**Background**
Owners of ordinary house lawns want a walk-behind petrol mower that drives itself and collects what it cuts. We make garden machinery and plan to build 100,000 of these a year. The mower belongs to the 19 in (483 mm) class, so that owners can buy spare blades anywhere.

**Goals**
- Cutting height from 40 mm or lower to 80 mm or higher, in at least five steps, set for the whole mower in one action with one hand.
- Ground speed of 3 to 4.5 km/h. The mower must be able to stand still with its engine running.
- A grass bag of at least 40 litres, carrying 10 kg of wet grass.
- An outlet for a clip-on side chute, which is sold separately. The mower must be safe without bag or chute.
- Hand grip 850 to 1,100 mm above the ground at every cutting height.
- A handle that folds for storage without tools.

**Constraints**
- It must pass a 600 mm garden gate.
- Mass: 36 kg at most, without fuel and oil.
- The handle takes 150 N pressed down at the grip, as when turning.
- The blade stops within 3 s of letting go (16 CFR 1205). Tip speed stays below 96.5 m/s, and feet and bystanders are guarded, to ANSI/OPEI B71.1.
- The engine is already contracted: 140 cc, 2.6 kW at 3,000 rpm, with flywheel brake and recoil starter. It mounts on three 3/8-16 screws on a 203.2 mm circle. Its vertical 22.2 mm shaft has a 3/16 in key and a 3/8-24 thread in its end, and reaches 79 mm below the mounting face.
- It lives with wet grass, stones, spilt petrol and damp sheds.
- Factory cost: 180 dollars, engine included.
- We have no foundry, and our line works with hand tools and semi-skilled people.

## Design

**Nineteen inches through a gate**

The blade is 483 mm long and the gate is 600 mm wide. The blade's square corners sweep a radius of 243 mm. A housing of 251 mm radius in 1.5 mm sheet leaves 6 mm of air at the tips, and a stiffening lip makes it 524 mm wide. Wheels beside the housing, 43 mm each, would bring that to 610 mm before any running gap. So the wheels go in front of the housing and behind it, tucked into its round corners, and the housing itself is the widest thing on the mower.

The blade sits directly on the crankshaft. Its tips run at π × 0.483 m × 50 rev/s = 76 m/s, under the limit, so no gearing is needed.

For the deck I compare three ways. Die-cast aluminium would have to be bought in, as we have no foundry, and the cost aim speaks against it. Plate welded up flat, say 3 mm thick, needs no drawing tools, but it is heavy. The deck has about 0.42 m² of sheet, which is 4.9 kg at 1.5 mm; another 4.9 kg would take the mower from 32 to about 37 kg. One deep drawing in 1.5 mm DC01 steel gets its stiffness from shape: a round housing, a sunk engine seat, and a tunnel that rises to the rear for the grass. At 100,000 a year the dies pay. They ask for radii of at least 6 mm, open walls, and holes pierced after drawing.

The underside of the tunnel can't be part of that drawing, so a polypropylene baffle closes the rear of the housing. It is 346 mm wide and grows about 2 mm over 40 °C. It therefore has 2.5 mm of room at each side and slotted bolt holes at the tail.

**One lever, and gears that stay in mesh**

Four separately set wheels would be cheap, but they need four actions. Instead each wheel stands on a 42 mm arm. The two arms of each axle are welded to a common bar, and one tube along the left side links the axles. Six notches, 16 degrees apart, give cuts of 34, 44, 55, 67, 78 and 88 mm.

The rear wheels are driven, and they move up and down. If their arms swung about any other point than the drive shaft, the gear centres would change with every notch. So the arms swing about the shaft, and the arm's length is the gears' centre distance: module 2 × (59 − 17) / 2 = 42 mm. The 59 teeth are moulded inside the rear hubs, and the 17-tooth pinions are sintered steel. The hubs are PA6, which also stands the heat that cures the rubber tyres on them.

The lever is spring steel, 1.5 × 25 mm, flexed sideways out of its notch. Mower and full bag weigh 414 N, and a hand may press the handle down with 150 N. On 42 mm arms these 564 N make 23.7 N m, or 284 N on a latch pin 83 mm from the pivot. The 8 mm pin bears on a 3 mm bracket at about 12 MPa.

A belt runs from the crankshaft to a bought 7:1 transmission with a clutch. Speed is 3,000 × 27/34 ÷ 7 × 17/59 = 98 rpm, which on 203 mm wheels, with a little belt slip, is about 3.7 km/h. In a turn the outer wheel must run ahead. A differential would do that, but a hardened dowel sliding on ramps in each pinion does it for less, and also lets the mower be pushed.

**Hands, feet and grass**

One control for blade and drive would be simpler, but then the mower couldn't stand with its engine running. I use two. A wire bail held against the grip frees the engine's brake, and a short lever under the grip closes the clutch. Releasing either one returns it.

The handle is 22 × 1.5 mm steel tube in two U-shaped parts. With 150 N on the grip, each side carries 75 N at a horizontal reach of 634 mm. That is 47.6 N m on 464 mm³, or 103 MPa in the round tube just above the flattened foot, against 235 MPa yield. Star knobs clamp both joints. Slackening the upper pair lets the upper part fold back; with the lower pair off and their bolts drawn back, the lower part folds forward.

The bag is cloth on a wire frame. A moulded box of this size would need a large tool and would need vents for the air. The bag's side view is 0.150 m² and it is 295 mm wide, so it holds 44 litres. It hooks on the handle brackets behind the tunnel. A sprung door rests on it, and closes the opening when the bag is off. A sprung flap covers the side outlet, which is 140 × 52 mm. A trailing polypropylene sheet hangs between blade and feet.

**What each family asks of its shape**

Brackets, arms and levers are blanked, with rounded corners. Tubes and wires are bent, with straight lengths between bends. Cover, baffle, door, flap and shroud are polypropylene mouldings, the cover with 30% glass fibre, with walls of 2.5 to 3 mm and draft. They don't rust, and one shot replaces several pressings. Where a bolt clamps the front cover, a steel sleeve takes the squeeze. The blade is 42CrMo4, 4 mm thick, hardened and ground, and two pegs on a keyed sintered adapter drive it. Most exposed steel is powder coated or zinc coated.

Engine, transmission, belt, fasteners and cables are bought. All four wheels share one tyre and one stub axle, and all four star knobs are alike.

**Building it**

The deck starts on the line with its baffle, belt strap and brackets. The rear axle goes in from below, then the transmission, rocked back 10 degrees to pass the tie rod. The height lever and bearings close both in. The front cover follows, upper bolts first so that the spanner comes up between its ribs, then front axle and brace. Next come side flap, engine, belt, belt guard and blade, and after them shroud, trailing shield and wheels. Then lower handle, bag and rear door, and last the upper handle with its controls.

**Against the brief**

- Class: met, 483 mm blade. Whether the spares on sale fit its 9.5 mm bolt and two 8 mm pegs, 63.5 mm apart, must be checked before release.
- Cutting height: met, 34 to 88 mm in six steps, with one lever.
- Speed: met, about 3.7 km/h at 3,000 rpm; standing with the engine running is met by the separate clutch control.
- Bag: met for volume, 44 litres; 10 kg of wet grass is missed up a 15 degree slope, where it tips the mower back, and is otherwise to be tested.
- Side outlet: met. The chute is still to be designed.
- Grip: met, 934 mm at the lowest cut and 988 mm at the highest.
- Folding without tools: met by the layout; the lower fold is to be tried on the first build.
- Gate: met, 524 mm with the flap shut.
- Mass: 32 kg as modelled, with the glass-filled cover; still to be weighed against the 36 kg once the rear axle has moved, with any front weight.
- Handle load: 103 MPa by calculation, to be tested.
- Tip speed: met, 76 m/s. Stopping time, thrown objects and foot protection, also without bag or chute: to be tested.
- Engine: met on its screws, shaft and key.
- Wet grass, stones, petrol and damp: to be tested.
- Assembly with hand tools: to be tried on the first build.
- Cost: not costed; all pieces and the assembly have still to be priced and added up against the 180 dollars before release. The drawn steel deck, moulded covers, ratchet pinions and shared wheel parts serve it.

One weak spot must still be cured. A full bag hangs 368 mm behind the rear axle and takes 100 × 368 / 561 = 66 N off the front wheels, which leaves them very light. They must stay on the ground up a 15 degree slope, the steepest that mower manuals commonly allow, and that is missed. At the 78 mm cut the bag tips the mower back about its rear wheels with 10 × (369 + 269 × tan 15°) = 4,410 kg mm, and I estimate that the mower's own 32 kg hold about 2,200 of it. A steel weight at the front axle, with 534 mm of lever there, would take 2,200 / 534 = 4.1 kg merely to balance the rest. That is all that the mass limit leaves, and it puts no load on the front wheels. So the rear axle must move back: 2,200 / 42 = 52 mm only balances, and the wheels need more. How far it moves, and what that asks of belt, brackets, deck and baffle, has to be worked out.

The front axle is carried by the plastic front cover; I estimate just under 20 MPa there, before any front weight, when the mower hits a kerb or is lifted by the cover, still to be tested. Plain polypropylene would leave too little in hand, so the cover is moulded with 30% glass fibre, which is about twice as strong but costs more. I accept the rest. The 203 mm wheels have hubs of our own design, so they are a spare of our own. The height lever is too slender to tumble, so its edges are brushed. The toolmaker must still prove the shut-offs in the moulds for baffle, belt guard and cable clamp.

The rear axle's new place isn't yet in the model that follows. It holds up the release, because a running mower must not tip back.

design.py (build123d, millimetres) builds the pieces and their assembly, and ends with product, the parts list, where each made piece names the folder of its shop programs. Its other words: bodies: what moves as one, the first standing still; joins: how the copies of a body hold; joints: a tree, each at 0 in the pose drawn; stops: copies that meet at the end of a range; loops: pins that close a linkage; couples: gears, screws, belts and cables; followers: pushed along until they touch; rolls: how it runs on the floor; springs: their two ends; cables: drawn only; order: each copy with the way it comes from, and how far; show: about six seconds of the product at work; along: threaded on before the wire is fixed; pushed: stays until it is moved on; in_place: wound, tied or threaded where it sits; limbs: a latch, tab or flap that bends as part of its piece; carries: the load of its use; yearly: how many are made in a year; spec: the ratings, loads, sizes and flows of such a product; turn: leaves its place by turning. Part 1 of 3:

FILE: design.py
"""Self-propelled 19 in rotary mower. +x is forward, +y the mower's left, the origin lies on the floor under the blade."""
from math import acos, asin, atan2, cos, degrees, hypot, pi, radians, sin, sqrt, tan

from build123d import *


CUT, COMMON = Mode.SUBTRACT, Mode.INTERSECT
UP, DOWN = (Align.CENTER, Align.CENTER, Align.MIN), (Align.CENTER, Align.CENTER, Align.MAX)
SIDES = (-1, 1)  # right, left
WASHER, COATED_HOLE = 1.6, 8.4  # for 8 mm pins and bolts, with room for the powder coat


def polar(r, angle, about=(0, 0)):
    return about[0] + r * cos(radians(angle)), about[1] + r * sin(radians(angle))


# Deck
SHEET, DECK_R, DECK_Y, DECK_EDGE, DECK_WAIST, LIP = 1.5, 251, 177, 25, 150, 11
RIM, TAIL_RIM, SEAT, TOP, TUNNEL = 38, 46, 130, 140, 205
SEAT_STEPS = [(17, 150, 136), (0, 117, SEAT)]  # centre x, radius and height of each floor
SEAT_HOLE = 150
ENGINE_BOLTS = [polar(101.6, a) for a in (-90, 30, 150)]  # 8 in bolt circle of vertical-shaft engines
GUARD_BOLTS, DUCT_BOLT = [polar(100, a) for a in (-30, 90, 210)], (-107, 0)
SIDE_WINDOW = [(-22, 60, 10), (118, 60, 10), (118, 112, 10), (-22, 112, 10)]  # x, z, corner radius
AXLE_NOTCH = [(-340, 30), (-268, 30), (-268, 102, 10), (-340, 102, 10)]
REAR_OPENING = [(-500, -126), (-326, -126, 12), (-326, 126, 12), (-500, 126)]  # x, y; the baffle is its sill
GROMMET = (-272, 136)

# Rear door, and the deck's tail that it shuts on
HINGE, DOOR_ROD, DOOR_POSE, TAIL_SLOPE = (-311, 226), 8, 36, 43
DOOR_LENGTH, DOOR_NOSE, DOOR_Y, DOOR_SKIRT, WALL = 242, 23, 155, 20, 2.5  # shut, it lands all round on the tail, clear of the trail shield
DOOR_RIDGE = [(-32, 8), (0, 24), (45, 35), (110, 40), (185, 34), (255, 18)]
DOOR_PANEL, DOOR_LIP = [(20, -112, 18), (190, -112, 4), (190, 112, 4), (20, 112, 18)], (14, 2)  # the lip's width and height
PANEL_RIDGE = [(-32, 5), (0, 18), (45, 26), (110, 27), (185, 23), (255, 16)]
DOOR_OPEN, DOOR_PRELOAD = 44, 210  # 131 degrees are left when the door is shut: 2 N m, three times the air behind it
DOOR_SPRING = dict(wire=2.5, radius=11.5, wrap=13 * 360 + 316, pitch=2.9, legs=(35, 42), tips=(11, 0))
SPRING_Y = (146.5, 146.5 - DOOR_SPRING["pitch"] * DOOR_SPRING["wrap"] / 360)  # of the legs in door and deck
SPRING_EYE = 26.3  # down the tail
DOOR_SPACER, SPRING_SLEEVE = 21.5, 101  # three sleeves fill the door's width, so that none can leave its coil
STOP_SHEET, STOP_Y, STOP_WIDE, STOP_END, STOP_BEND = 2.5, 128, 30, 39, 180 - DOOR_POSE - DOOR_OPEN - TAIL_SLOPE
STOP_EDGE = DOOR_SKIRT / tan(radians(STOP_BEND)) + 2 * STOP_SHEET * tan(radians(STOP_BEND / 2))

# Handle: lengths run up the tubes from the door rod
HANDLE_SLOPE, TUBE, TUBE_WALL, TUBE_BEND = 37.5, 22, 1.5, 44
PLATE = 3
LOWER_Y = DECK_Y + PLATE + TUBE_WALL
FLAT_WIDE = pi * (TUBE - TUBE_WALL) / 2 + TUBE_WALL
RIB, RIB_LONG, RIB_GAP = 6, 76, 0.5  # each upper knob wedges the lower tube between two ribs
RIB_SPREAD = sqrt((TUBE + RIB) ** 2 - (TUBE + 2 * RIB_GAP - RIB) ** 2) / 2
UPPER_Y = LOWER_Y + TUBE / 2 + RIB_GAP + TUBE_WALL
LOWER_START, LOWER_KNOB, LOWER_FLAT, LOWER_END, BRACKET_END = -30, 33, 115, 604, 82
HANDLE_SEAT, HANDLE_PIN, HANDLE_HOLE = 70, 8, 8.2  # the lower handle lies on a pin in each bracket, and folds forward off it
NECK, NECK_WIDE, NECK_HOLE = 2.8, 8.58, 8.8  # the square of an M8 carriage bolt to ISO 8678 at its widest, and its hole
UPPER_START, UPPER_KNOB, UPPER_FLAT, CLAMP, BAIL, UPPER_END = 478, 521, 96, 730, 918, 1010
GRIP_RISE, GRIP_Y, CROSS_HOLES = 130, 108, 48
BAIL_WIRE, BAIL_BENDS, BAIL_SWING = 7, (8, 14, 30, 50), 45
BAIL_END = UPPER_Y + 8  # each end crosses its tube, whose far wall stops the bail sideways
BAIL_SIDE = [(0, BAIL_END, 0), (0, 177, 0), (-13, 168, 56), (34, 168, 82), (120, 120, 93)]  # about its pivot
BAIL_EYE, CABLE_EYE = 21.5, 2.5  # the hole for the brake cable's end, past the left leg's second bend
GRIP_SLOPE = degrees(atan2(GRIP_RISE, UPPER_Y - GRIP_Y))
DRIVE_PIVOT = polar(112, GRIP_SLOPE, (-UPPER_Y, 0))  # the drive lever lies under the grip, and turns on its left riser
DRIVE_SHEET, DRIVE_BAR, DRIVE_ARM, DRIVE_SWING, DRIVE_STOP = 2.5, (60, 150), 34, 20, 50
DRIVE_EYE, DRIVE_EDGE = polar(DRIVE_ARM, GRIP_SLOPE - 90 + DRIVE_SWING / 2), GRIP_RISE - TUBE / 2 - DRIVE_PIVOT[1] + DRIVE_SHEET
KNOB_R, KNOB_HUB, KNOB_HIGH, KNOB_FLOOR, WING_FLOOR = 27, 12, 27, 4, 3
GUIDE_WIRE, GUIDE_BEND = 6, 6.5
CRUSH, CRUSH_HOLE, CRUSH_LONG = 12, 12.5, 18.35  # a sleeve in the tube takes each upper knob's squeeze

# Wheels and height adjustment
WHEEL_R, WHEEL_WIDE, HUB_R, WHEEL_Y, WELL, WAIST = 101.5, 43, 76.5, 204, 28, 15.5
FRONT_X, REAR_X, AXLE = 276, -285, 12.7
MODULE, PINION_TEETH, RING_TEETH, PINION_WIDE, PINION_Y, PINION_BORE = 2, 17, 59, 14, 211, AXLE + 0.15
RING_EDGE, RING_DRAFT = PINION_Y - WHEEL_Y + 2, 0.011  # where the ring gear starts in the hub, and how it tapers
HUB_RIB, RIB_DEEP, REAR_RIBS, RIB_TEETH, GUSSET = 2, 12, 12, 5, 13  # each rear rib runs into a tooth of the ring gear
RATCHET, PAWL, PAWL_LONG = (8.5, 12.1), 4, 19.8  # tip and root of three ramps in each pinion, and the dowel that slides on them
THROW, ARM_POSE, ARM, ARM_Y = MODULE * (RING_TEETH - PINION_TEETH) / 2, 25, 4, DECK_Y + PLATE + 0.5
ARM_FACE = ARM_Y + ARM
FRONT_PIVOT, REAR_PIVOT = (polar(-THROW, ARM_POSE, (x, WHEEL_R)) for x in (FRONT_X, REAR_X))
HORN, HORN_ANGLE, HORN_R, TIE_ANGLE, LEVER_ANGLE = 62, 87, 11, -38, 120  # on the arms, from the stub
NOTCHES = range(-16, 65, 16)  # six heights of cut, 34 to 88 mm
TOP_STOP = NOTCHES[-1] + 1.9
QUADRANT, LEVER, LEVER_LENGTH, LEVER_WIDE, LEVER_OFFSET, LEVER_ROOT, LEVER_FLEX = 97, 1.5, 240, 25, 2.5, 26, 4
LEVER_NECK, LEVER_STEP, LEVER_BEND = 96, 30, 8  # the lever steps out, to pass the handle's knob
LEVER_MIDDLE, GRIP_KEY = LEVER_OFFSET + LEVER_WIDE / 2, (12, 5)  # the grip is moulded through a hole
INDEX, INDEX_PIN, INDEX_LONG, INDEX_SHANK, GRIP_LONG = (82, LEVER_MIDDLE), 8, 7.5, 6, 54
BUSH, BUSH_RIM, BUSH_FLANGE, KEYHOLE, SHIM = 22, 34, 3, 14, 1  # a shim of 0.2 to 2 takes up the welded axle's width
KEYHOLE_POSE, GEARBOX_ROCK = 270, 10  # the keyholes of arms and brackets open downward in line, and the transmission goes up them rocked back
BUSH_LUG = [(7.5, -6.9), (13.5, -6.9), (13.5, 6.9), (7.5, 6.9)]
BUSH_Y = {-1: ARM_FACE, 1: ARM_FACE + LEVER}
COLLAR, STUB, STUB_THREAD, M8_BLANK = 3, WHEEL_Y + WELL + 0.5 - ARM_FACE, 14.5, 7.2
CRANK_OUT, AXLE_BEND = 32, 25  # the front axle's way round the blade housing
BRACE, BRACE_WALL, BRACE_FLAT, BRACE_RISE, BRACE_SLOPE, BRACE_BEND = 12.7, 1.2, 24, 30, 17, 40
BRACE_Y = ARM_FACE + WASHER + 0.2 + BRACE / 2
BRACKET_BOLTS = [(-297, 165), polar(70, 31, REAR_PIVOT), (-252, 62)]  # the second one's head stops the arm past the highest notch, however it is turned

# Front cover
COVER_WALL, COVER_BASE, COVER_BACK = 3, 50, 200
COVER_PLAN = [(120, -177, 30), (352, -177, 55), (374, 0, 900), (352, 177, 55), (120, 177, 30)]
COVER_RIDGE = [(110, 140), (180, 142), (240, 137), (305, 120), (385, 82)]
COVER_MIDDLE = [(190, -112), (390, -60), (390, 60), (190, 112)]
COVER_POCKET, POCKET_FLOOR = [(297, -62, 8), (343, -52, 8), (343, 52, 8), (297, 62, 8)], 62
COVER_ROWS, COVER_SLEEVE = (70, 106), 11  # steel sleeves take the bolts' squeeze
COVER_BOLTS = [(a, z) for z in COVER_ROWS for a in (-32.5, 32.5)]
BLOCK, BLOCK_Y, BLOCK_SCREWS = 3.5, 164, (-16, 16)
COVER_RIB, COVER_RIB_Y, COVER_RIB_ANGLE = 1.7, 120.5, 36.2  # a rib on each side of the bolts' washers
CRANK_WAY = [(234.5, 40), (267, 40), (266, 100, 10), (235.5, 100, 10)]  # the inner ribs arch over the axle

# Side flap: x points out from the blade's axis
FLAP_ANGLE, FLAP_PIN, FLAP_Y, HOOD, EAR, PIN = -78.5, (207, 160), 18.5, 63.5, 56, 5
FLAP_FRAME = [(-90, 50, 10), (98, 50, 10), (98, 145, 14), (-90, 145, 26)]  # y, z
FLAP_OPEN, FLAP_GAP, HINGE_SHEET, HINGE_BOLTS = 95, 0.3, 2, [(-4, -28), (-4, 28)]
FLAP_SLEEVE = 107  # the spring's arbor, between the ears
FLAP_SPRING = dict(wire=2, radius=7, wrap=15 * 360 + 55, pitch=2.4, legs=(25.5, 18.5), tips=(0, 0))
SPRING_SLOT = (213, FLAP_Y - 28)  # the spring's leg stands in this slot of the hood, and bears on its outer end

# Blade and drive
BLADE, BLADE_WIDE, BLADE_THICK, BLADE_Z, BEVEL, EDGE_FROM = 483, 57, 4, 44, 30, 140
PEGS, BELL, BLADE_BOLT, BLADE_WASHER = (-31.75, 31.75), 2.5, 9.5, 2.5  # 3/8-24 bolt, on a conical washer with 0.7 of spring
CRANK, KEY = 22.2, 4.8  # 7/8 in crankshaft with a 3/16 in key
BELT_Z, PULLEY_HALF, BELT_R, GEARBOX = 116, 7, (27, 34), 7  # Z 31.5 belt, 838 long outside; 3.7 km/h at 3000 rpm
BAFFLE_TOP, BAFFLE_FOOT, HOOD_TOP, HOOD_Y = 104, 44, 140, 50  # the hood leaves 12 round the pulley, for the belt to pass
BAFFLE_PLAY, BAFFLE_SLOT = 2.5, (10, 6.6)  # room at each side, and slots at the tail, for the baffle to grow when hot
DUCT, DUCT_Y, DUCT_DRAFT = (-252, -97), 44, 0.5
TAIL_BOLTS, TAIL_BOLT_DOWN = (-137, 137), 214
STRAP, STRAP_HALF, STRAP_EYE = 1.5, 10, 5  # the steel strap across the tail that anchors the belt's spring
BELT_SPRING, BELT_COIL, BELT_WIRE, BELT_SPRING_DEEP = 62, 11, 1.6, 16  # 115 N on the belt; the transmission rocks 10 degrees each way, for 22 mm of belt
TONGUE, SPRING_FOOT = 7.5, TAIL_BOLT_DOWN - STRAP_HALF - 3 * STRAP - STRAP_EYE - 0.3  # each hook goes through the eye of a tongue

# Trail shield and grass bag
SHIELD_HINGE, SHIELD_ROD, SHIELD_Y, SHIELD_LENGTH, SHIELD_SHEET = (-392, 57), 6, 170, 124, 2
SHIELD_PASS = 12  # the brackets carry the rod; it passes clear through the deck, wherever their bolts have set them
SHIELD_CURLS, SHIELD_WRAPS = (4.3, 11), (280, 320)  # round the rod, and at the foot
SHIELD_FOOT = (SHIELD_LENGTH, SHIELD_CURLS[0] - SHIELD_CURLS[1])
BAG_WIRE, BAG_BEND, BAG_Y, CLOTH = 8, 15, 148, 0.5
CLIP, CLIP_LONG, CLIP_FLANGE, CLIP_WRAP = 1.3, 90, 14, 213  # J strips, sewn round the bag's mouth, snap on its frame
CLIP_R = BAG_WIRE / 2 + CLIP
HOOK = 60  # the hanger's slots lean forward, so that the bag's weight seats it
BAG_BACK, BAG_LOOP, LOOP_Y = [(-843, 482), (-899, 104)], (-638, 429), 18

# Engine shroud
DOME_PLAN = [(-178, -124, 40), (0, -142, 400), (194, -132, 40), (194, 132, 40), (0, 142, 400), (-178, 124, 40)]
DOME_RIDGE = [(-195, 350), (-100, 370), (0, 375), (80, 368), (140, 347), (185, 316), (215, 286)]
TIER_PLAN, TIER = [(-150, -30, 25), (-60, -98, 110), (70, -103, 200), (184, -60, 10), (184, 60, 10), (70, 103, 200), (-60, 98, 110), (-150, 30, 25)], 3  # the step on each side of the spine
SPINE_PLAN = [(-160, -30, 15), (50, -62, 600), (204, -39, 10), (204, 39, 10), (50, 62, 600), (-160, 30, 15)]
SPINE_RIDGE = [(-175, 356), (-100, 376), (0, 383), (80, 377), (140, 357), (185, 326), (215, 292)]
WING_PLAN = [(-20, -100, 12), (30, -150, 20), (189, -155, 25), (201, 0, 500), (189, 155, 25), (30, 150, 20), (-20, 100, 12)]
BAND_PLAN = [(-183, -130, 43), (-40, -145, 8), (-40, 145, 8), (-183, 130, 43)]  # the wider skirt round the tank
BAND_RIDGE = [(-195, 300), (-100, 301), (-30, 300)]
WING_RIDGE = [(-30, 322), (100, 320), (215, 309)]
LABELS = [[(-48, -32, 5), (55, -45, 6), (55, 45, 6), (-48, 32, 5)], [(78, -43, 10), (184, -30, 6), (184, 30, 6), (78, 43, 10)]]
TROUGH, TROUGH_FLOOR = [(-120, -88, 5), (-15, -88, 100), (58, -79, 3), (58, -72, 3), (-15, -64, 100), (-120, -64, 5)], 340
SHROUD_BASE, SKIRT, EAVES, NOSE = 200, 246, 293, 262
FILLER, ROPE_HOLE, ROPE_D, VENTS = (-135, -58), (-55, -77), 4, (-82, -73, -64)
SHROUD_SCREWS = [(-100, 60, 352), (-82, -76, TROUGH_FLOOR), (5, -76, TROUGH_FLOOR)]
BRAKE_PIVOT, BRAKE_Z, BRAKE_ARM, BRAKE_SPRING, BRAKE_COIL, BRAKE_WIRE = (-25, 112), 222, 42, 52, 9, 1.4
BRAKE_HOOK = Vector(BRAKE_PIVOT[0] + 6, BRAKE_PIVOT[1] + 22, BRAKE_Z + 5)
CLUTCH_PIVOT, CLUTCH_Z, CLUTCH_ARM, CLUTCH_STOP = (-340, 46), 80, 32, 78
BAFFLE_EYE = (-362, 134)  # the drive cable comes down behind the tail's left edge, out of the clippings' way
MUFFLER, MUFFLER_GAP, MUFFLER_OUTLET = ((95, 165), (60, 146), (216, 262)), 22, (131, 239)  # fan air passes between the muffler and its shield

# Places
HANDLE = Plane((HINGE[0], 0, HINGE[1]), x_dir=(-cos(radians(HANDLE_SLOPE)), 0, sin(radians(HANDLE_SLOPE))), z_dir=(sin(radians(HANDLE_SLOPE)), 0, cos(radians(HANDLE_SLOPE))))
DOOR = HANDLE.rotated((0, DOOR_POSE - HANDLE_SLOPE, 0))
TAIL = HANDLE.rotated((0, -TAIL_SLOPE - HANDLE_SLOPE, 0)).offset(-DOOR_SKIRT)
FLAP = Rot(0, 0, FLAP_ANGLE)
DRIVE = Plane(HANDLE.from_local_coords((UPPER_END, 0, 0)), x_dir=(0, -1, 0), z_dir=HANDLE.x_dir).location * Pos(*DRIVE_PIVOT, TUBE / 2)


def on(plane, along, above=0):
    """x and z of a point that is given along and above the handle, the door or the tail."""
    point = plane.from_local_coords((along, 0, above))
    return point.X, point.Z


def at(point, y):
    return point[0], y, point[1]


def side(point, y, turn=0, way=-1):
    """A place on the mower's side whose z points along y, the given way."""
    return Plane(at(point, y), x_dir=at(polar(1, turn), 0), z_dir=(0, way, 0)).location


def outward(point, y, s, turn=0):
    return side(point, s * y, turn, s)


def inward(point, y, s, turn=0):
    return side(point, s * y, turn, -s)


def radial(r, angle, z, way=1):
    return Plane((*polar(r, angle), z), x_dir=(0, 0, 1), z_dir=(*polar(way, angle), 0)).location


def tail_bolt(y, above=0):
    return TAIL.location * Pos(TAIL_BOLT_DOWN, -y, above)


HANGER = on(TAIL, 53, CLIP_R + BAG_WIRE)
BAG_CORNER, BAG_SILL, BAG_BAR = on(TAIL, 36, CLIP_R), on(TAIL, 232, CLIP_R), on(DOOR, DOOR_LENGTH - WALL / 2, -DOOR_SKIRT - CLIP_R)
FRONT_PIN, REAR_PIN = (polar(HORN, ARM_POSE + HORN_ANGLE, p) for p in (FRONT_PIVOT, REAR_PIVOT))
HANDLE_SEAT_PIN = on(HANDLE, HANDLE_SEAT, -(FLAT_WIDE + HANDLE_PIN) / 2)
HINGE_PLACE = FLAP * Pos(FLAP_PIN[0], FLAP_Y, TOP)

# Bends: the edge that each starts at, angle, inside radius, straight leg
BRACKET_FLANGE = (on(HANDLE, BRACKET_END, 17), on(HANDLE, -45, 17), 90, 4, 7)  # turned inward, so that the handle folds past it
HINGE_EARS = [((-9 * s, s * (EAR - 4)), (9 * s, s * (EAR - 4)), 90, 2, FLAP_PIN[1] - TOP + 4) for s in SIDES]
STRAP_RIB = ((-STRAP_HALF, TAIL_BOLTS[0] + 12), (-STRAP_HALF, TAIL_BOLTS[1] - 12), 90, STRAP, BELT_SPRING_DEEP - SHEET - WALL - 3.5 * STRAP)
STRAP_TONGUE = (*[(STRAP_RIB[1][1] + s * TONGUE / 2, STRAP_RIB[4]) for s in SIDES], 90, STRAP, STRAP_EYE + 4.5)  # on the rib's edge
DRIVE_TAB = ((-DRIVE_STOP, -DRIVE_ARM - 9), (-DRIVE_STOP, -DRIVE_ARM + 9), 90, DRIVE_SHEET, 13)
DRIVE_PAD = ((DRIVE_BAR[1], DRIVE_EDGE), (DRIVE_BAR[0], DRIVE_EDGE), 90, DRIVE_SHEET, 14)
STOP_LEG = ((STOP_EDGE, -STOP_WIDE / 2), (STOP_EDGE, STOP_WIDE / 2), STOP_BEND, STOP_SHEET, 8)
BLADE_WINGS = [((s * 165, s * 6), (s * 238, s * 6), 28, 12, 20) for s in SIDES]

# Bent tube and wire: the corners of each centre line
LOWER_PATH = [(LOWER_START, -LOWER_Y, 0), (LOWER_END, -LOWER_Y, 0), (LOWER_END, LOWER_Y, 0), (LOWER_START, LOWER_Y, 0)]


def both_sides(half):
    return [(x, -y, z) for x, y, z in half] + half[::-1]


UPPER_PATH = both_sides([(UPPER_START, UPPER_Y, 0), (UPPER_END, UPPER_Y, 0), (UPPER_END, GRIP_Y, GRIP_RISE)])
BAIL_PATH = both_sides(BAIL_SIDE)
AXLE_PATH = both_sides([(0, ARM_FACE + 3, 0), (0, 135, 0), (CRANK_OUT, 85, 0)])
BRACE_SPAN = FRONT_X - REAR_X
BRACE_END, BRACE_RUN = polar(-11, BRACE_SLOPE), BRACE_RISE / tan(radians(BRACE_SLOPE))
BRACE_PATH = [at(p, 0) for p in (BRACE_END, (BRACE_RUN, BRACE_RISE), (BRACE_SPAN - BRACE_RUN, BRACE_RISE), (BRACE_SPAN - BRACE_END[0], BRACE_END[1]))]
LEVER_PATH = [(LEVER_NECK + x, LEVER_MIDDLE, LEVER / 2 - out) for x, out in ((0, 0), (6, 0), (6 + LEVER_STEP, LEVER_STEP), (LEVER_LENGTH - LEVER_NECK, LEVER_STEP))]
FRAME_Y = BAG_Y + CLIP_R
FRAME_PATH = both_sides([at(BAG_SILL, 0.25), at(BAG_SILL, FRAME_Y), at(BAG_CORNER, FRAME_Y), at(BAG_BAR, FRAME_Y), at(BAG_BAR, LOOP_Y), at(BAG_LOOP, LOOP_Y)])
GUIDE_PATH = [(0, 0, -29), (0, 0, 29), (2 * GUIDE_BEND + 0.5, 0, 29), (2 * GUIDE_BEND + 0.5, 0, 8.85)]


# Shapes that several pieces share
def outline(corners, inset=0):
    """A polygon whose corners are (x, y) or (x, y, radius)."""
    with BuildSketch() as sketch:
        area = sum(a[0] * b[1] - a[1] * b[0] for a, b in zip(corners, corners[1:] + corners[:1]))
        Polygon(*[c[:2] for c in (corners if area > 0 else corners[::-1])], align=None)
        for corner in corners:
            if len(corner) > 2:
                fillet(sketch.vertices().sort_by_distance((*corner[:2], 0))[0], corner[2])
        if inset:
            offset(amount=-inset)
    return sketch.sketch


def prism(corners, plane, length, inset=0, taper=0, both=False):
    with BuildPart() as part:
        with BuildSketch(plane):
            add(outline(corners, inset))
        extrude(amount=length, taper=taper, both=both)
    return part.part


def across(corners, half=400, inset=0):
    """A side view, run through the mower."""
    return prism(corners, Plane.XZ, half, inset, both=True)


def turned(corners):
    with BuildPart() as part:
        with BuildSketch(Plane.XZ):
            add(outline(corners))
        revolve()
    return part.part


def level(z):
    return Plane.XY.offset(z)

def eaves(part):
    """The edges between a body's upright walls and its top."""
    top = [e for f in part.faces() if f.normal_at().Z > 0.2 for e in f.edges()]
    return [e for f in part.faces() if abs(f.normal_at().Z) < 0.2 for e in f.edges() if e in top]

def dome(plan, base, ridge, crown, edge, inset):
    """Drafted walls on a plan, under a roof that follows the ridge and is arched across it."""
    line = Edge.make_spline([at(p, 0) for p in ridge])
    half = max(p[1] for p in plan) + 5
    with BuildPart() as part:
        for k in range(13):
            point = line @ (k / 12) + (line % (k / 12)).cross(Vector(0, -inset, 0))
            z = point.Z - crown + sqrt(crown**2 - half**2)
            with BuildSketch(Plane.YZ.offset(point.X)):
                with BuildLine():
                    ThreePointArc((half, z), (0, point.Z), (-half, z))
                    Polyline((-half, z), (-half, base - 30), (half, base - 30), (half, z))
                make_face()
        loft()
        add(prism(plan, level(base), max(z for _, z in ridge) - base + 5, inset, 1.2), mode=COMMON)
        fillet(eaves(part.part), edge - inset)
    return part.part


def leg_outline(bend, start=0):
    a, b, _, _, leg = bend
    wide = hypot(b[0] - a[0], b[1] - a[1])
    r = min(leg / 2, wide / 3, 4)
    return outline([(0, start), (wide, start), (wide, leg, r), (0, leg, r)])


def flange(bend, thick, up=True):
    """The bend and leg on the left of an edge of a sheet that lies on z = 0."""
    a, b, angle, radius, _ = bend
    way = Vector(*b) - Vector(*a)
    root = Plane((*a, 0), x_dir=way) if up else Plane((*b, thick), x_dir=-way, z_dir=(0, 0, -1))
    axis = Axis((0, 0, thick + radius), (1, 0, 0))
    with BuildPart() as part:
        with BuildSketch(Plane.XZ):
            Rectangle(way.length, thick, align=Align.MIN)
        revolve(axis=axis, revolution_arc=angle)
        add(Solid.extrude(leg_outline(bend).face(), (0, 0, thick)).rotate(axis, angle))
    return root * part.part


def bent(path, radius, d, wall=0, flat=0, wide=(0, 0, 1), shift=(0, 0, 0)):
    """Tube or wire along a path. A tube's ends are pressed shut over the length flat."""
    path = [Vector(p) for p in path]
    ends = [Plane(a, x_dir=wide, z_dir=b - a) for a, b in (path[:2], path[:-3:-1])] if flat else []
    if flat:
        path[0], path[-1] = (end.offset(flat + 1.2 * d).origin for end in ends)
    with BuildPart() as part:
        with BuildLine():
            FilletPolyline(*path, radius=radius)
        with BuildSketch(Plane(path[0], z_dir=path[1] - path[0])):
            Circle(d / 2)
            if wall:
                Circle(d / 2 - wall, mode=CUT)
        sweep()
        for end in ends:
            pressed, width = Plane(end.origin + Vector(shift), end.x_dir, end.z_dir), pi * (d - wall) / 2 + wall
            with BuildSketch(pressed):
                SlotOverall(width, 2 * wall)
            extrude(amount=flat)
            for inset, mode in ((0, Mode.ADD), (wall - 0.02, CUT)):
                for f in (0, 0.25, 0.5, 0.75, 0.99):
                    with BuildSketch(Plane(end.origin + Vector(shift) * (1 - f), end.x_dir, end.z_dir).offset(flat + 1.2 * d * (f if f < 0.9 else 1))):
                        SlotOverall(width + (d - width) * f - 2 * inset, 2 * wall + (d - 2 * wall) * f - 2 * inset)
                loft(ruled=True, mode=mode)
    return part.part


def torsion_spring(wire, radius, wrap, pitch, legs, tips):
    """Right-hand coils with a leg at each end; the first comes in along +y. Tips are bent away from the coils."""
    with BuildPart() as part:
        with BuildLine() as line:
            coil = Helix(pitch, pitch * wrap / 360, radius)
            for end, leg, tip, way in zip((0, 1), legs, tips, SIDES):
                out = Vector(polar(way, 90 + end * wrap))
                root, knee = coil @ end + out * wire, coil @ end + out * leg
                Spline(coil @ end, root, tangents=((coil % end) * way, out))
                if tip:
                    FilletPolyline(root, knee, knee + Vector(0, 0, way * tip), radius=2 * wire)
                else:
                    Line(root, knee)
        with BuildSketch(Plane(line.wire() @ 0, z_dir=line.wire() % 0)):
            Circle(wire / 2)
        sweep(path=line.wire())
    return part.part


def gear(teeth, tip, root, thicker):
    """Involute teeth at 20 degrees, the first on +x; tip and root are measured from the pitch circle."""
    pitch = MODULE * teeth / 2
    base = pitch * cos(radians(20))

    def half(r):
        press = acos(min(base / r, 1))
        return degrees((pi * MODULE / 2 + thicker) / 2 / pitch + tan(radians(20)) - radians(20) - tan(press) + press)

    radii = (pitch - root, pitch, pitch + tip)
    with BuildSketch() as sketch:
        with BuildLine():
            for k in range(teeth):
                rising, falling = ([polar(r, 360 * k / teeth + s * half(r)) for r in radii] for s in SIDES)
                ThreePointArc(*rising)
                Line(rising[2], falling[2])
                ThreePointArc(*falling)
                Line(falling[0], polar(radii[0], 360 * (k + 1) / teeth - half(radii[0])))
        make_face()
    return sketch.sketch


def hull(discs):
    """The outline round circles (centre, radius) that are given anticlockwise."""
    with BuildSketch() as sketch:
        corners = []
        for (a, p), (b, q) in zip(discs, discs[1:] + discs[:1]):
            normal = degrees(atan2(b[1] - a[1], b[0] - a[0]) - acos((p - q) / hypot(b[0] - a[0], b[1] - a[1])))
            corners += [polar(p, normal, a), polar(q, normal, b)]
        Polygon(*corners, align=None)
        for centre, r in discs:
            with Locations(centre):
                Circle(r)
    return sketch.sketch


def crank_bore():
    with BuildSketch() as sketch:
        Circle(CRANK / 2 + 0.03)
        with Locations((CRANK / 2, 0)):
            RectangleRounded(KEY + 0.2, KEY + 0.05, 0.3)
    return sketch.sketch


# Deck
def deck_plan(inset):
    with BuildSketch() as plan:
        Circle(DECK_R - inset)
        with Locations((-320, 0)):
            Rectangle(440, 2 * (DECK_Y - inset))
        fillet(plan.vertices().filter_by_position(Axis.X, -200, -150), DECK_WAIST + inset)
    return plan.sketch


def deck_form(inset):
    """The drawn shape before trimming: its outside at inset 0, its inside at SHEET."""
    tail = [on(TAIL, (on(TAIL, 0)[1] - z) / sin(radians(TAIL_SLOPE))) for z in (TUNNEL, 0)]
    with BuildPart() as part:
        with BuildSketch(level(20)):
            add(deck_plan(inset))
        extrude(amount=TUNNEL)
        add(across([(300, 0), (300, TOP), (-162, TOP, 50), (-240, TUNNEL, 50), (*tail[0], 35), tail[1]], inset=inset), mode=COMMON)
        fillet(eaves(part.part), DECK_EDGE - inset)
        above = TOP
        for x, r, z in SEAT_STEPS:
            r, grow = r + inset * tan(radians(15)), (above - z) / tan(radians(30))
            with Locations((x, 0, z - inset)):
                Cone(r, r + grow, above - z, align=UP, mode=CUT)
            rings = part.edges(Select.LAST).filter_by(GeomType.CIRCLE).sort_by(Axis.Z)
            fillet(rings[0], 6.5 + inset)
            fillet(part.edges().sort_by_distance(rings[-1] @ 0.5)[0], 8 - inset)
            above = z
        with Locations((-110, 0, RIM + SHEET - inset)):
            Box(900, 680, 30 - inset, align=DOWN)
        fillet(part.faces().filter_by(Plane.XY).sort_by(SortBy.AREA)[-2].inner_wires()[0].edges(), 6 + inset)
    return part.part


def deck_holes():
    """Diameter and place of every round hole; each is punched along the place's z."""
    return [
        (SEAT_HOLE, Pos(0, 0, SEAT)), (14, Pos(*GROMMET, TUNNEL)),
        *[(10.5, Pos(*p, SEAT)) for p in ENGINE_BOLTS], *[(8.75, Pos(*p, SEAT)) for p in (*GUARD_BOLTS, DUCT_BOLT)],
        *[(6.6, HINGE_PLACE * Pos(p)) for p in HINGE_BOLTS], *[(9, radial(DECK_R, a, z)) for a, z in COVER_BOLTS],
        *[(6.6, tail_bolt(y)) for y in TAIL_BOLTS], *[(6, TAIL.location * Pos(SPRING_EYE, s * SPRING_Y[1])) for s in SIDES],
        *[(9, outward(p, DECK_Y, s)) for s in SIDES for p in BRACKET_BOLTS], *[(SHIELD_PASS, outward(SHIELD_HINGE, DECK_Y, s)) for s in SIDES]]


def make_deck():
    with BuildPart() as part:
        add(deck_form(0))
        add(deck_form(SHEET), mode=CUT)
        add(across([(-600, 0), (-180, 0), (-180, RIM - 0.5), (-225, TAIL_RIM), (-600, TAIL_RIM)]), mode=CUT)
        extrude(deck_plan(-LIP), TUNNEL + 1, dir=(0, 0, 1), mode=COMMON)
        add(prism(SIDE_WINDOW, Plane.XZ, 300), mode=CUT)
        add(across(AXLE_NOTCH), mode=CUT)
        add(prism(REAR_OPENING, Plane.XY, 300), mode=CUT)
        for d, place in deck_holes():
            with Locations(place):
                Cylinder(d / 2, 10, mode=CUT)
    return part.part


def cover_form(inset):
    cheeks = (COVER_PLAN, COVER_BASE - 4, COVER_RIDGE, 3000, 16)
    with BuildPart() as middle:
        add(prism(COVER_MIDDLE, level(COVER_BASE - 8), 120, -inset, -3))
        add(dome(COVER_PLAN, COVER_BASE - 10, *cheeks[2:], inset + 9), mode=CUT)
    with BuildPart() as part:
        add(dome(*cheeks, inset))
        add(middle.part, mode=CUT)
        add(prism(COVER_POCKET, level(POCKET_FLOOR - inset), 80, -inset, -2), mode=CUT)
        lean = 0.4 * inset  # the rear wall lies flat on the deck, and has its draft inside
        add(turned([(0, 40), (DECK_R + 0.8 * inset, 40), (DECK_R + 0.8 * inset + lean, 150), (0, 150)]), mode=CUT)
        add(across([(0, 40), (COVER_BACK + 0.8 * inset, 40), (COVER_BACK + 0.8 * inset + lean, 150), (0, 150)]), mode=CUT)
    return part.part


def cover_inside(z):
    """The radius of the rear wall's inside, at the top of a washer at height z."""
    return DECK_R + COVER_WALL * (0.8 + 0.4 * (z + 12 - 40) / 110)


def cover_trim():
    """All that lies under the front cover's lower edge."""
    x, z = FRONT_PIVOT
    with BuildPart() as part:
        with Locations((300, 0, COVER_BASE)):
            Box(500, 600, 80, align=DOWN)
        add(prism([(-66, 40), (66, 40), (62, 68), (-62, 68)], Plane.YZ.offset(352), 100))
        for s in SIDES:
            add(prism([(x - 28, 40), (x + 28, 40), (x + 26, z), (x - 26, z)], Plane.XZ.offset(s * 145), s * 100))
            with Locations(outward(FRONT_PIVOT, 145, s)):
                Cylinder(AXLE / 2 + 0.15, 100, align=UP)
    return part.part


def cover_eyes():
    with BuildPart() as part:
        for a, z in COVER_BOLTS:
            x, y = polar(DECK_R + 1.5, a)
            with BuildSketch(Plane.YZ.offset(x - 20)), Locations((y, z)):
                Circle(COVER_SLEEVE / 2 + 0.4)
        extrude(amount=28)
    return part.part


def cover_ribs():
    """They lead the axle's push, and a hand's lift at the recess, to the bolts. The rib between two bosses is the axle's saddle."""
    bosses = [(FRONT_PIVOT[0] + dx, BLOCK_Y) for dx in BLOCK_SCREWS]
    lines = [((COVER_BACK, COVER_RIB_Y), (370, COVER_RIB_Y)), (polar(DECK_R - 2, COVER_RIB_ANGLE), bosses[0]), bosses, *[((x, y), (x, DECK_Y)) for x, y in bosses]]
    with BuildPart() as part:
        for line in lines:
            with BuildSketch(level(COVER_BASE)):
                SlotArc(Edge.make_line(*line), COVER_RIB)
            extrude(amount=TOP - COVER_BASE, taper=-0.55)
        mirror(about=Plane.XZ)
        add(across(CRANK_WAY, COVER_RIB_Y + 5), mode=CUT)
    return part.part


def make_front_cover():
    x, z = FRONT_PIVOT
    with BuildPart() as seats:  # bosses and saddles for the axle
        add(cover_ribs())
        for s in SIDES:
            for dx in BLOCK_SCREWS:
                with Locations((x + dx, s * BLOCK_Y, z)):
                    Cone(5.5, 6.05, 60, align=UP)
        add(cover_form(COVER_WALL / 2), mode=COMMON)
        with Locations([(x + dx, s * BLOCK_Y, z) for s in SIDES for dx in BLOCK_SCREWS]):
            Cone(2.25, 1.7, 60, align=UP, mode=CUT)
    with BuildPart() as part:
        add(cover_form(0))
        add(cover_form(COVER_WALL), mode=CUT)
        add(seats.part)
        add(cover_trim(), mode=CUT)
        add(cover_eyes(), mode=CUT)
    return part.part


def make_bushing_block():
    long = ARM_Y - 0.5 - BLOCK_Y
    with BuildPart() as part:
        add(prism([(-24, -8, 4), (24, -8, 4), (24, long, 4), (-24, long, 4)], Plane.XY, -BLOCK, taper=1.5))
        with Locations(Pos(0, (long - 8) / 2) * Rot(90, 0, 0)):
            Cylinder(AXLE / 2 + BLOCK, long + 7.6)
            Cylinder(AXLE / 2 + 0.15, 60, mode=CUT)
        split(bisect_by=Plane.XY, keep=Keep.BOTTOM)
        with Locations([(dx, 0) for dx in BLOCK_SCREWS]):
            Cylinder(3, 10, mode=CUT)
    return part.part


def bracket_outline(notched):
    b, a = BRACKET_FLANGE[:2]
    x, z = REAR_PIVOT
    slot = BAG_WIRE / 2 + 0.5
    front, back = (polar(slot, HOOK + turn, HANGER) for turn in (-90, 90))
    mouth = polar(20, HOOK, front)
    with BuildSketch() as sketch:
        add(outline([(-236, 44, 8), (-236, 178, 15), a, b, (*on(HANDLE, BRACKET_END, -32), 8), (*on(HANDLE, HANDLE_SEAT - 10, -32), 8), (*on(HANDLE, 42, -17), 10),
                     (*on(HANDLE, 3, -17), 6), (*mouth, 8), front, back, (*polar(11, HOOK, back), 2), (-357, 199, 5), (-363, 150, 20), (-406, 100, 30), (-406, 44, 8)]))
        if notched:  # the height quadrant
            with BuildSketch(mode=Mode.PRIVATE) as lobe:
                with Locations(REAR_PIVOT):
                    Circle(QUADRANT)
                add(outline([(-354, 44), (-354, 250), (-450, 250), (-450, 44)]), mode=COMMON)
            add(lobe.sketch)
            for turn in NOTCHES:
                with Locations(Pos(REAR_PIVOT) * Rot(0, 0, ARM_POSE + LEVER_ANGLE - turn) * Pos(INDEX)):
                    Circle(INDEX_PIN / 2 + 0.3, mode=CUT)
        with Locations(polar(0.5, HOOK, HANGER)):
            Circle(slot, mode=CUT)
        with Locations(REAR_PIVOT):  # the bearing's keyhole, and the way of the tie rod
            Circle(BUSH / 2 + 0.15, mode=CUT)
            Rectangle(KEYHOLE, 60, align=(Align.CENTER, Align.MAX), mode=CUT)
        SlotArc(Edge.make_circle(THROW, Plane((x, z, 0)), -80, ARM_POSE + TIE_ANGLE - NOTCHES[0] - 1.5), 15, mode=CUT)
        add(outline([(x, 30), (x + THROW + 7.5, 30), (x + THROW + 7.5, z), (x + THROW - 4, z), (x + 24, z - 26), (x, z - 26)]), mode=CUT)
        for d, places in ((9, BRACKET_BOLTS), (HANDLE_HOLE, [HINGE]), (HANDLE_PIN + 0.1, [HANDLE_SEAT_PIN]), (SHIELD_ROD + 0.3, [SHIELD_HINGE])):
            with Locations(places):
                Circle(d / 2, mode=CUT)
        with Locations(on(HANDLE, LOWER_KNOB)):
            Rectangle(NECK_HOLE, NECK_HOLE, rotation=-HANDLE_SLOPE, mode=CUT)
    return sketch.sketch


def make_bracket(left):
    with BuildPart() as part:
        extrude(bracket_outline(left), PLATE, dir=(0, 0, 1))
        add(flange(BRACKET_FLANGE, PLATE, left))
    return part.part


# Axles and wheels
def arm_outline(rear):
    horn, tie = polar(HORN, HORN_ANGLE), polar(THROW, TIE_ANGLE)
    with BuildSketch() as sketch:
        if rear:
            add(hull([((0, 0), 24), (tie, 14), ((THROW, 0), 14), (horn, HORN_R)]))
            Circle(BUSH / 2 + 0.05, mode=CUT)
            Rectangle(40, KEYHOLE, rotation=KEYHOLE_POSE - ARM_POSE, align=(Align.MIN, Align.CENTER), mode=CUT)
        else:
            add(hull([((0, 0), 14), ((THROW, 0), 14), (horn, HORN_R)]))
        with Locations([(THROW, 0)] if rear else [(THROW, 0), (0, 0)]):
            Circle(AXLE / 2 + 0.05, mode=CUT)
        with Locations(horn):
            Circle(4.05, mode=CUT)
    return sketch.sketch


def make_arm(rear):
    with BuildPart() as part:
        extrude(arm_outline(rear), ARM, dir=(0, 0, 1))
        if rear:  # the tie rod's weld fills the chamfer
            with Locations((*polar(THROW, TIE_ANGLE), ARM)):
                CounterSinkHole(AXLE / 2 + 0.05, 9, counter_sink_angle=90)
    return part.part


def make_front_axle():
    return bent(AXLE_PATH, AXLE_BEND, AXLE)


def make_rod(d, length, align=Align.CENTER):
    with BuildPart() as part:
        Cylinder(d / 2, length, align=align)
    return part.part


RODS = {"Tie rod": (AXLE, 2 * ARM_FACE + 6), "Shield rod": (SHIELD_ROD, 2 * (DECK_Y + PLATE) + 7),
        "Flap pin": (PIN, 2 * HOOD + 8), "Brace pin": (8, 11.5), "Handle pin": (HANDLE_PIN, 10), "Saddle rib": (RIB, RIB_LONG)}
DOOR_ROD_LONG, DOOR_ROD_POINT = 2 * LOWER_Y + 13, 1.5


def make_door_rod():  # pointed, to find its way through the sleeves
    with BuildPart() as part:
        Cylinder(DOOR_ROD / 2, DOOR_ROD_LONG)
        chamfer(part.edges().filter_by(GeomType.CIRCLE), DOOR_ROD_POINT)
    return part.part


def stub_profile(thread):
    r = AXLE / 2
    return [(0, 0.5 - ARM), (r, 0.5 - ARM), (r, 0), (9, 0), (9, COLLAR), (r, COLLAR), (r, STUB), (M8_BLANK / 2, STUB), (M8_BLANK / 2, STUB + 1.25), (thread / 2, STUB + 1.26), (thread / 2, STUB + STUB_THREAD), (0, STUB + STUB_THREAD)]


def make_stub():  # M8 end, so that the nut hides in the wheel
    return turned(stub_profile(8))


RIM_LINE = [(HUB_R, 1), (HUB_R + 0.4, 20), (HUB_R + 3, 20.2), (HUB_R + 3, 22.8), (HUB_R + 0.4, 23), (HUB_R, WHEEL_WIDE - 1)]


def rear_ribs(web):
    """They pass behind the pinion and the shaft's end, and run deeper where they brace the bearing and the rim."""
    pitch, edge = 360 / RING_TEETH, web - RIB_DEEP
    with BuildPart() as part:
        with BuildSketch(level(web)), PolarLocations(42, REAR_RIBS, pitch / 2, REAR_RIBS * RIB_TEETH * pitch):
            Rectangle(68, HUB_RIB)
        extrude(amount=GUSSET - web, taper=0.55)
        add(turned([(9, GUSSET), (21, edge), (62.5, edge), (62.5, GUSSET), (75, GUSSET), (75, web), (12.5, web), (12.5, WELL - 1.5), (9, WELL - 1.5)]), mode=COMMON)
    return part.part


def make_hub(driven):
    web, bore = WHEEL_WIDE - 4, AXLE / 2 + 0.23
    with BuildPart() as part:
        add(turned([(bore, 3), (9.4, 3), (9.8, WELL - 3), (13.6, WELL - 3), (13.9, web), (HUB_R - 3.2, web), (HUB_R - 2.5, 1), *RIM_LINE,
                    (11.2, WHEEL_WIDE - 1), (11, WELL), (bore, WELL), (bore - 0.12, WAIST)]))
        if driven:  # the ring gear
            with BuildPart(mode=Mode.PRIVATE) as ring:
                with Locations((0, 0, RING_EDGE)):
                    Cone(63.8, 64.1, web - RING_EDGE, align=UP)
                for z in (RING_EDGE, web):
                    grow = 0.24 - RING_DRAFT * (z - RING_EDGE)
                    with BuildSketch(level(z)):
                        add(gear(RING_TEETH, 2.3 + grow, 1.6 - grow, 0.1 + 2.1 * grow))
                loft(ruled=True, mode=CUT)
            add(ring.part)
            add(rear_ribs(web))
        else:
            with BuildSketch(level(web)), PolarLocations(43.5, 8, 10):  # ribs
                Rectangle(62, HUB_RIB)
            extrude(amount=-RIB_DEEP, taper=1)
    return part.part


def make_tyre():
    return turned([(HUB_R, 1), (HUB_R + 2, 0), (WHEEL_R, 0, 4), (WHEEL_R, WHEEL_WIDE, 4), (HUB_R + 2, WHEEL_WIDE), *RIM_LINE[::-1][:-1]])


COVER_DISC = WHEEL_Y + 2.5 - ARM_FACE - COLLAR


def make_dust_cover(driven):
    bore, r = AXLE / 2 + 0.1, HUB_R - 4
    with BuildPart() as part:
        add(turned([(bore + 0.18, 0), (8.6, 0), (8.9, COVER_DISC - 2), (r - 0.1, COVER_DISC - 2), (r, COVER_DISC + 5), (r - 1.8, COVER_DISC + 5), (r - 2, COVER_DISC), (bore, COVER_DISC)]))
        if driven:
            with Locations((THROW, 0, COVER_DISC)):
                Hole(AXLE / 2 + 0.4)
    return part.part


def pinion_teeth():
    return gear(PINION_TEETH, MODULE, 1.25 * MODULE, -0.1)


def pinion_ratchet(s):
    """The dowel drives against a step. A wheel that runs ahead slides it to and fro on the ramps; s is the side."""
    tip, root = RATCHET
    step = [degrees(asin((PAWL / 2 + 0.03) / r)) for r in RATCHET]
    with BuildSketch() as sketch:
        with BuildLine():
            for turn in (0, 120, 240):
                top, foot, deep, ramp, slope, land, next_top = (polar(r, s * (a - turn)) for r, a in (
                    (tip, step[0]), (root, step[1]), (root, -30), (root, -70), ((tip + root) / 2, -87), (tip, -103), (tip, step[0] - 120)))
                Line(top, foot)
                ThreePointArc(foot, deep, ramp)
                ThreePointArc(ramp, slope, land)
                Line(land, next_top)
        make_face()
    return sketch.sketch

def make_pinion(s):
    with BuildPart() as part:
        extrude(pinion_teeth(), PINION_WIDE, dir=(0, 0, 1))
        Hole(PINION_BORE / 2, 2 * PINION_WIDE)
        extrude(pinion_ratchet(s), PAWL + 0.1, dir=(0, 0, 1), mode=CUT)
    return part.part

def make_bearing():  # its lug fills the arm's keyhole
    with BuildPart() as part:
        add(turned([(AXLE / 2 + 0.04, -13), (BUSH / 2, -13), (BUSH / 2, 0), (BUSH_RIM / 2, 0), (BUSH_RIM / 2, BUSH_FLANGE), (AXLE / 2 + 0.04, BUSH_FLANGE)]))
        add(prism(BUSH_LUG, Plane.XY, -ARM))
    return part.part


def lever_outline():
    low, high, nose = LEVER_OFFSET, LEVER_OFFSET + LEVER_WIDE, polar(THROW, TIE_ANGLE - LEVER_ANGLE)
    with BuildSketch() as sketch:
        add(hull([((0, 0), 23), (nose, 13)]))
        add(outline([(0, -20), (60, low, 40), (LEVER_NECK, low), (LEVER_NECK, high), (0, high, 10), (-10, 0)]))
        Circle(BUSH / 2 + 0.1, mode=CUT)
        Rectangle(14.3, KEYHOLE + 0.2, rotation=KEYHOLE_POSE - ARM_POSE - LEVER_ANGLE, align=(Align.MIN, Align.CENTER), mode=CUT)
        with Locations(nose):
            Circle(AXLE / 2 + 0.1, mode=CUT)
        with Locations(INDEX):
            Circle(INDEX_SHANK / 2 + 0.03, mode=CUT)
    return sketch.sketch


def make_height_lever():
    with BuildPart() as part:
        extrude(lever_outline(), LEVER, dir=(0, 0, 1))
        with BuildLine() as line:
            FilletPolyline(*LEVER_PATH, radius=LEVER_BEND + LEVER / 2)
        with BuildSketch(Plane(LEVER_PATH[0], x_dir=(0, 1, 0), z_dir=(1, 0, 0))):
            Rectangle(LEVER_WIDE, LEVER)
        sweep(path=line.wire())
        with Locations(Pos(LEVER_PATH[-1]) * Pos(-GRIP_KEY[0], 0)):
            Cylinder(GRIP_KEY[1] / 2, 2 * LEVER, mode=CUT)
    return part.part


INDEX_BODY = [(INDEX_SHANK / 2, 0), (INDEX_PIN / 2, 0), (INDEX_PIN / 2, INDEX_LONG - 0.5), (INDEX_PIN / 2 - 0.5, INDEX_LONG), (0, INDEX_LONG)]


def make_index_pin():  # riveted over
    return turned([(0, -LEVER - 1.5), (4.25, -LEVER - 1.5), (4.25, -LEVER), (INDEX_SHANK / 2, -LEVER), *INDEX_BODY])


def make_lever_grip():
    with BuildPart() as part:
        with BuildSketch(Plane(LEVER_PATH[-1])), Locations((3.5 - GRIP_LONG / 2, 0)):
            RectangleRounded(GRIP_LONG, LEVER_WIDE + 7, 5)
        extrude(amount=LEVER / 2 + 3, both=True, taper=2)
        fillet([e for f in part.faces().filter_by(Plane.XY) for e in f.edges()], 2)
        add(make_height_lever(), mode=CUT)
    return part.part


def make_brace():
    with BuildPart() as part:
        add(bent(BRACE_PATH, BRACE_BEND, BRACE, BRACE_WALL, BRACE_FLAT, shift=(0, BRACE_WALL - BRACE / 2, 0)))
        with Locations([side((x, 0), 0) for x in (0, BRACE_SPAN)]):
            Cylinder(COATED_HOLE / 2, 20, mode=CUT)
        with Locations((BRACE_SPAN / 2, 0, BRACE_RISE)):  # a drain hole
            Cylinder(1.5, BRACE, align=DOWN, mode=CUT)
    return part.part


# Blade and belt drive
def blade_outline():
    half = [(0, -BLADE_WIDE / 2), (BLADE / 2, -BLADE_WIDE / 2, 2), (BLADE / 2, -4), BLADE_WINGS[1][1], (157, 6, 6), (125, BLADE_WIDE / 2, 30)]
    with BuildSketch() as sketch:
        add(outline(half[1:] + [(-x, -y, *r) for x, y, *r in half[1:]]))
        Circle(5, mode=CUT)
        with Locations([(x, 0) for x in PEGS]):
            Circle(4.1, mode=CUT)
    return sketch.sketch


def make_blade():
    with BuildPart() as part:
        extrude(blade_outline(), BLADE_THICK, dir=(0, 0, 1))
        for wing in BLADE_WINGS:
            add(flange(wing, BLADE_THICK))
        bevel = prism([(-BLADE_WIDE / 2, 0), (-BLADE_WIDE / 2 + 10, 10 * tan(radians(BEVEL))), (-BLADE_WIDE / 2, 10)], Plane.YZ.offset(EDGE_FROM), 110)
        with PolarLocations(0, 2):
            add(bevel, mode=CUT)
    return part.part


def bell_outline():
    with BuildSketch() as sketch:
        add(hull([((PEGS[0], 0), 10), ((0, 0), 19)]))
        mirror(about=Plane.YZ)
        Circle(5, mode=CUT)
        with Locations([(x, 0) for x in PEGS]):
            Circle(4.1, mode=CUT)
    return sketch.sketch


def make_bell_support():  # a flat plate; the conical washer under it is the spring
    with BuildPart() as part:
        extrude(bell_outline(), BELL, dir=(0, 0, 1))
    return part.part


ADAPTER_HUB, ADAPTER_HIGH, ADAPTER_FLANGE, PEG_HIGH = 42, BELT_Z - PULLEY_HALF - BLADE_Z - BLADE_THICK, 8, BLADE_THICK + BELL - 1


def adapter_flange():
    return outline([(-42, -24, 16), (42, -24, 16), (42, 24, 16), (-42, 24, 16)])


def make_adapter():
    with BuildPart() as part:
        extrude(adapter_flange(), ADAPTER_FLANGE, dir=(0, 0, 1))
        Cylinder(ADAPTER_HUB / 2, ADAPTER_HIGH, align=UP)
        with Locations([(x, 0) for x in PEGS]):
            Cylinder(4, PEG_HIGH, align=DOWN)
        extrude(crank_bore(), ADAPTER_HIGH, dir=(0, 0, 1), mode=CUT)
    return part.part


def flank(r):
    """One side of the 40 degree groove for a belt whose back lies at radius r."""
    return [(r - 10, 5 - 10 * tan(radians(20))), (r + 1, 5 + tan(radians(20)))]


def make_pulley_half():
    with BuildPart() as part:
        add(turned([(0, 0), (BELT_R[0] - 10, 0), *flank(BELT_R[0]), (BELT_R[0] + 1, PULLEY_HALF), (0, PULLEY_HALF)]))
        extrude(crank_bore(), PULLEY_HALF, dir=(0, 0, 1), mode=CUT)
    return part.part


def strap_outline():
    with BuildSketch() as sketch:
        RectangleRounded(2 * STRAP_HALF, 2 * (TAIL_BOLTS[1] + 11), 4)
        with Locations([(0, y) for y in TAIL_BOLTS]):
            Circle(3.3, mode=CUT)
    return sketch.sketch


def make_belt_strap():
    with BuildPart() as part:
        extrude(strap_outline(), STRAP, dir=(0, 0, 1))
        add(flange(STRAP_RIB, STRAP))
        add(Plane((-STRAP_HALF - 2 * STRAP, STRAP_RIB[0][1], 2 * STRAP), x_dir=(0, 1, 0), z_dir=(1, 0, 0)) * flange(STRAP_TONGUE, STRAP, False))
        with Locations((-STRAP_HALF - 3 * STRAP - STRAP_EYE, 0)):
            Cylinder(CABLE_EYE / 2, BELT_SPRING_DEEP, align=UP, mode=CUT)
    return part.part


def make_belt_spring():
    return make_ring(BELT_COIL - 2 * BELT_WIRE, BELT_COIL, BELT_SPRING)


GUARD_TOP, GUARD_FLOOR, GUARD_END = SEAT - SHEET, 102, -254


def guard_form(inset):
    with BuildPart() as part:
        with BuildSketch(level(GUARD_FLOOR + inset)) as plan:
            Circle(82 - inset)
            Rectangle(-GUARD_END + 40 * bool(inset), 2 * (38 - inset), align=(Align.MAX, Align.CENTER))
            fillet(plan.vertices().filter_by_position(Axis.X, -90, -50), 10 + inset)
        extrude(amount=GUARD_TOP - GUARD_FLOOR, taper=-1.5)
    return part.part


def guard_trim():
    """Room for the duct's roof."""
    return across([(-300, GUARD_TOP - 4.3), (DUCT[1] + 6, GUARD_TOP - 4.3), (DUCT[1] + 8, TOP), (-300, TOP)], DUCT_Y - 2)


def make_belt_guard():  # its tail lies on the sill of the baffle's window
    with BuildPart() as part:
        add(guard_form(0))
        with BuildSketch(level(GUARD_TOP)):
            for x, y in GUARD_BOLTS:
                add(hull([((x, y), 11), ((0.7 * x, 0.7 * y), 20)]))
            with Locations(GUARD_BOLTS):
                Circle(3.3, mode=CUT)
        extrude(amount=-WALL)
        add(guard_form(WALL), mode=CUT)
        add(guard_trim(), mode=CUT)
        Hole(24, 2 * TOP)
    return part.part


def baffle_form(inset):
    """The blade housing's rear wall. A ramp on the right leads the clippings over the drive shaft; a hood covers the transmission."""
    wide, hood, top = DECK_Y - SHEET - BAFFLE_PLAY + 40 * inset, HOOD_Y - inset, HOOD_TOP - inset
    with BuildPart() as part:
        add(prism([(-500, 0), (-170, 0), (-170, BAFFLE_TOP - inset), (-500, BAFFLE_TOP - inset)], Plane.XZ, wide, both=True))
        add(prism([(-175 - 1.5 * inset, 33), (-285 - 1.5 * inset, 116), (-100, 116), (-100, 33)], Plane.XZ.offset(20), 400), mode=CUT)
        add(prism([(-hood - 4, 0), (hood + 4, 0), (hood, top, 6 - inset), (-hood, top, 6 - inset)], Plane.YZ.offset(-500), 300))
        add(turned([(0, 0), (DECK_R - 2 + inset, 0), (DECK_R + 0.5 + inset, 150), (0, 150)]), mode=CUT)
        split(bisect_by=TAIL.offset(-SHEET - inset), keep=Keep.BOTTOM)
    return part.part


def duct_bore():
    """The belt's way from the guard into the hood."""
    y, roof = DUCT_Y - 2, GUARD_TOP - WALL
    return prism([(-y, GUARD_FLOOR - 1.5), (y, GUARD_FLOOR - 1.5), (y - 0.5, roof, 2), (0.5 - y, roof, 2)], Plane.YZ.offset(DUCT[1]), DUCT[0] - DUCT[1] - 6, taper=DUCT_DRAFT)


def under_duct():
    return across([(DUCT[0] - 1, RIM), (DUCT[1] + 40, RIM), (DUCT[1] + 40, BAFFLE_TOP + 12), (DUCT[0] - 1, BAFFLE_TOP + 1)], DUCT_Y + 3)


def baffle_trim():
    return across([(-600, 0), (0, 0), (0, RIM), (-270, RIM), (-276, BAFFLE_FOOT), (-600, BAFFLE_FOOT)], 300)


def baffle_corners():
    """Room for the deck's round rear corners."""
    with BuildPart() as part:
        for s in SIDES:
            add(prism([(-368, s * 176), (-406, s * 149), (-490, s * 149), (-490, s * 200), (-368, s * 200)], level(30), 100))
    return part.part
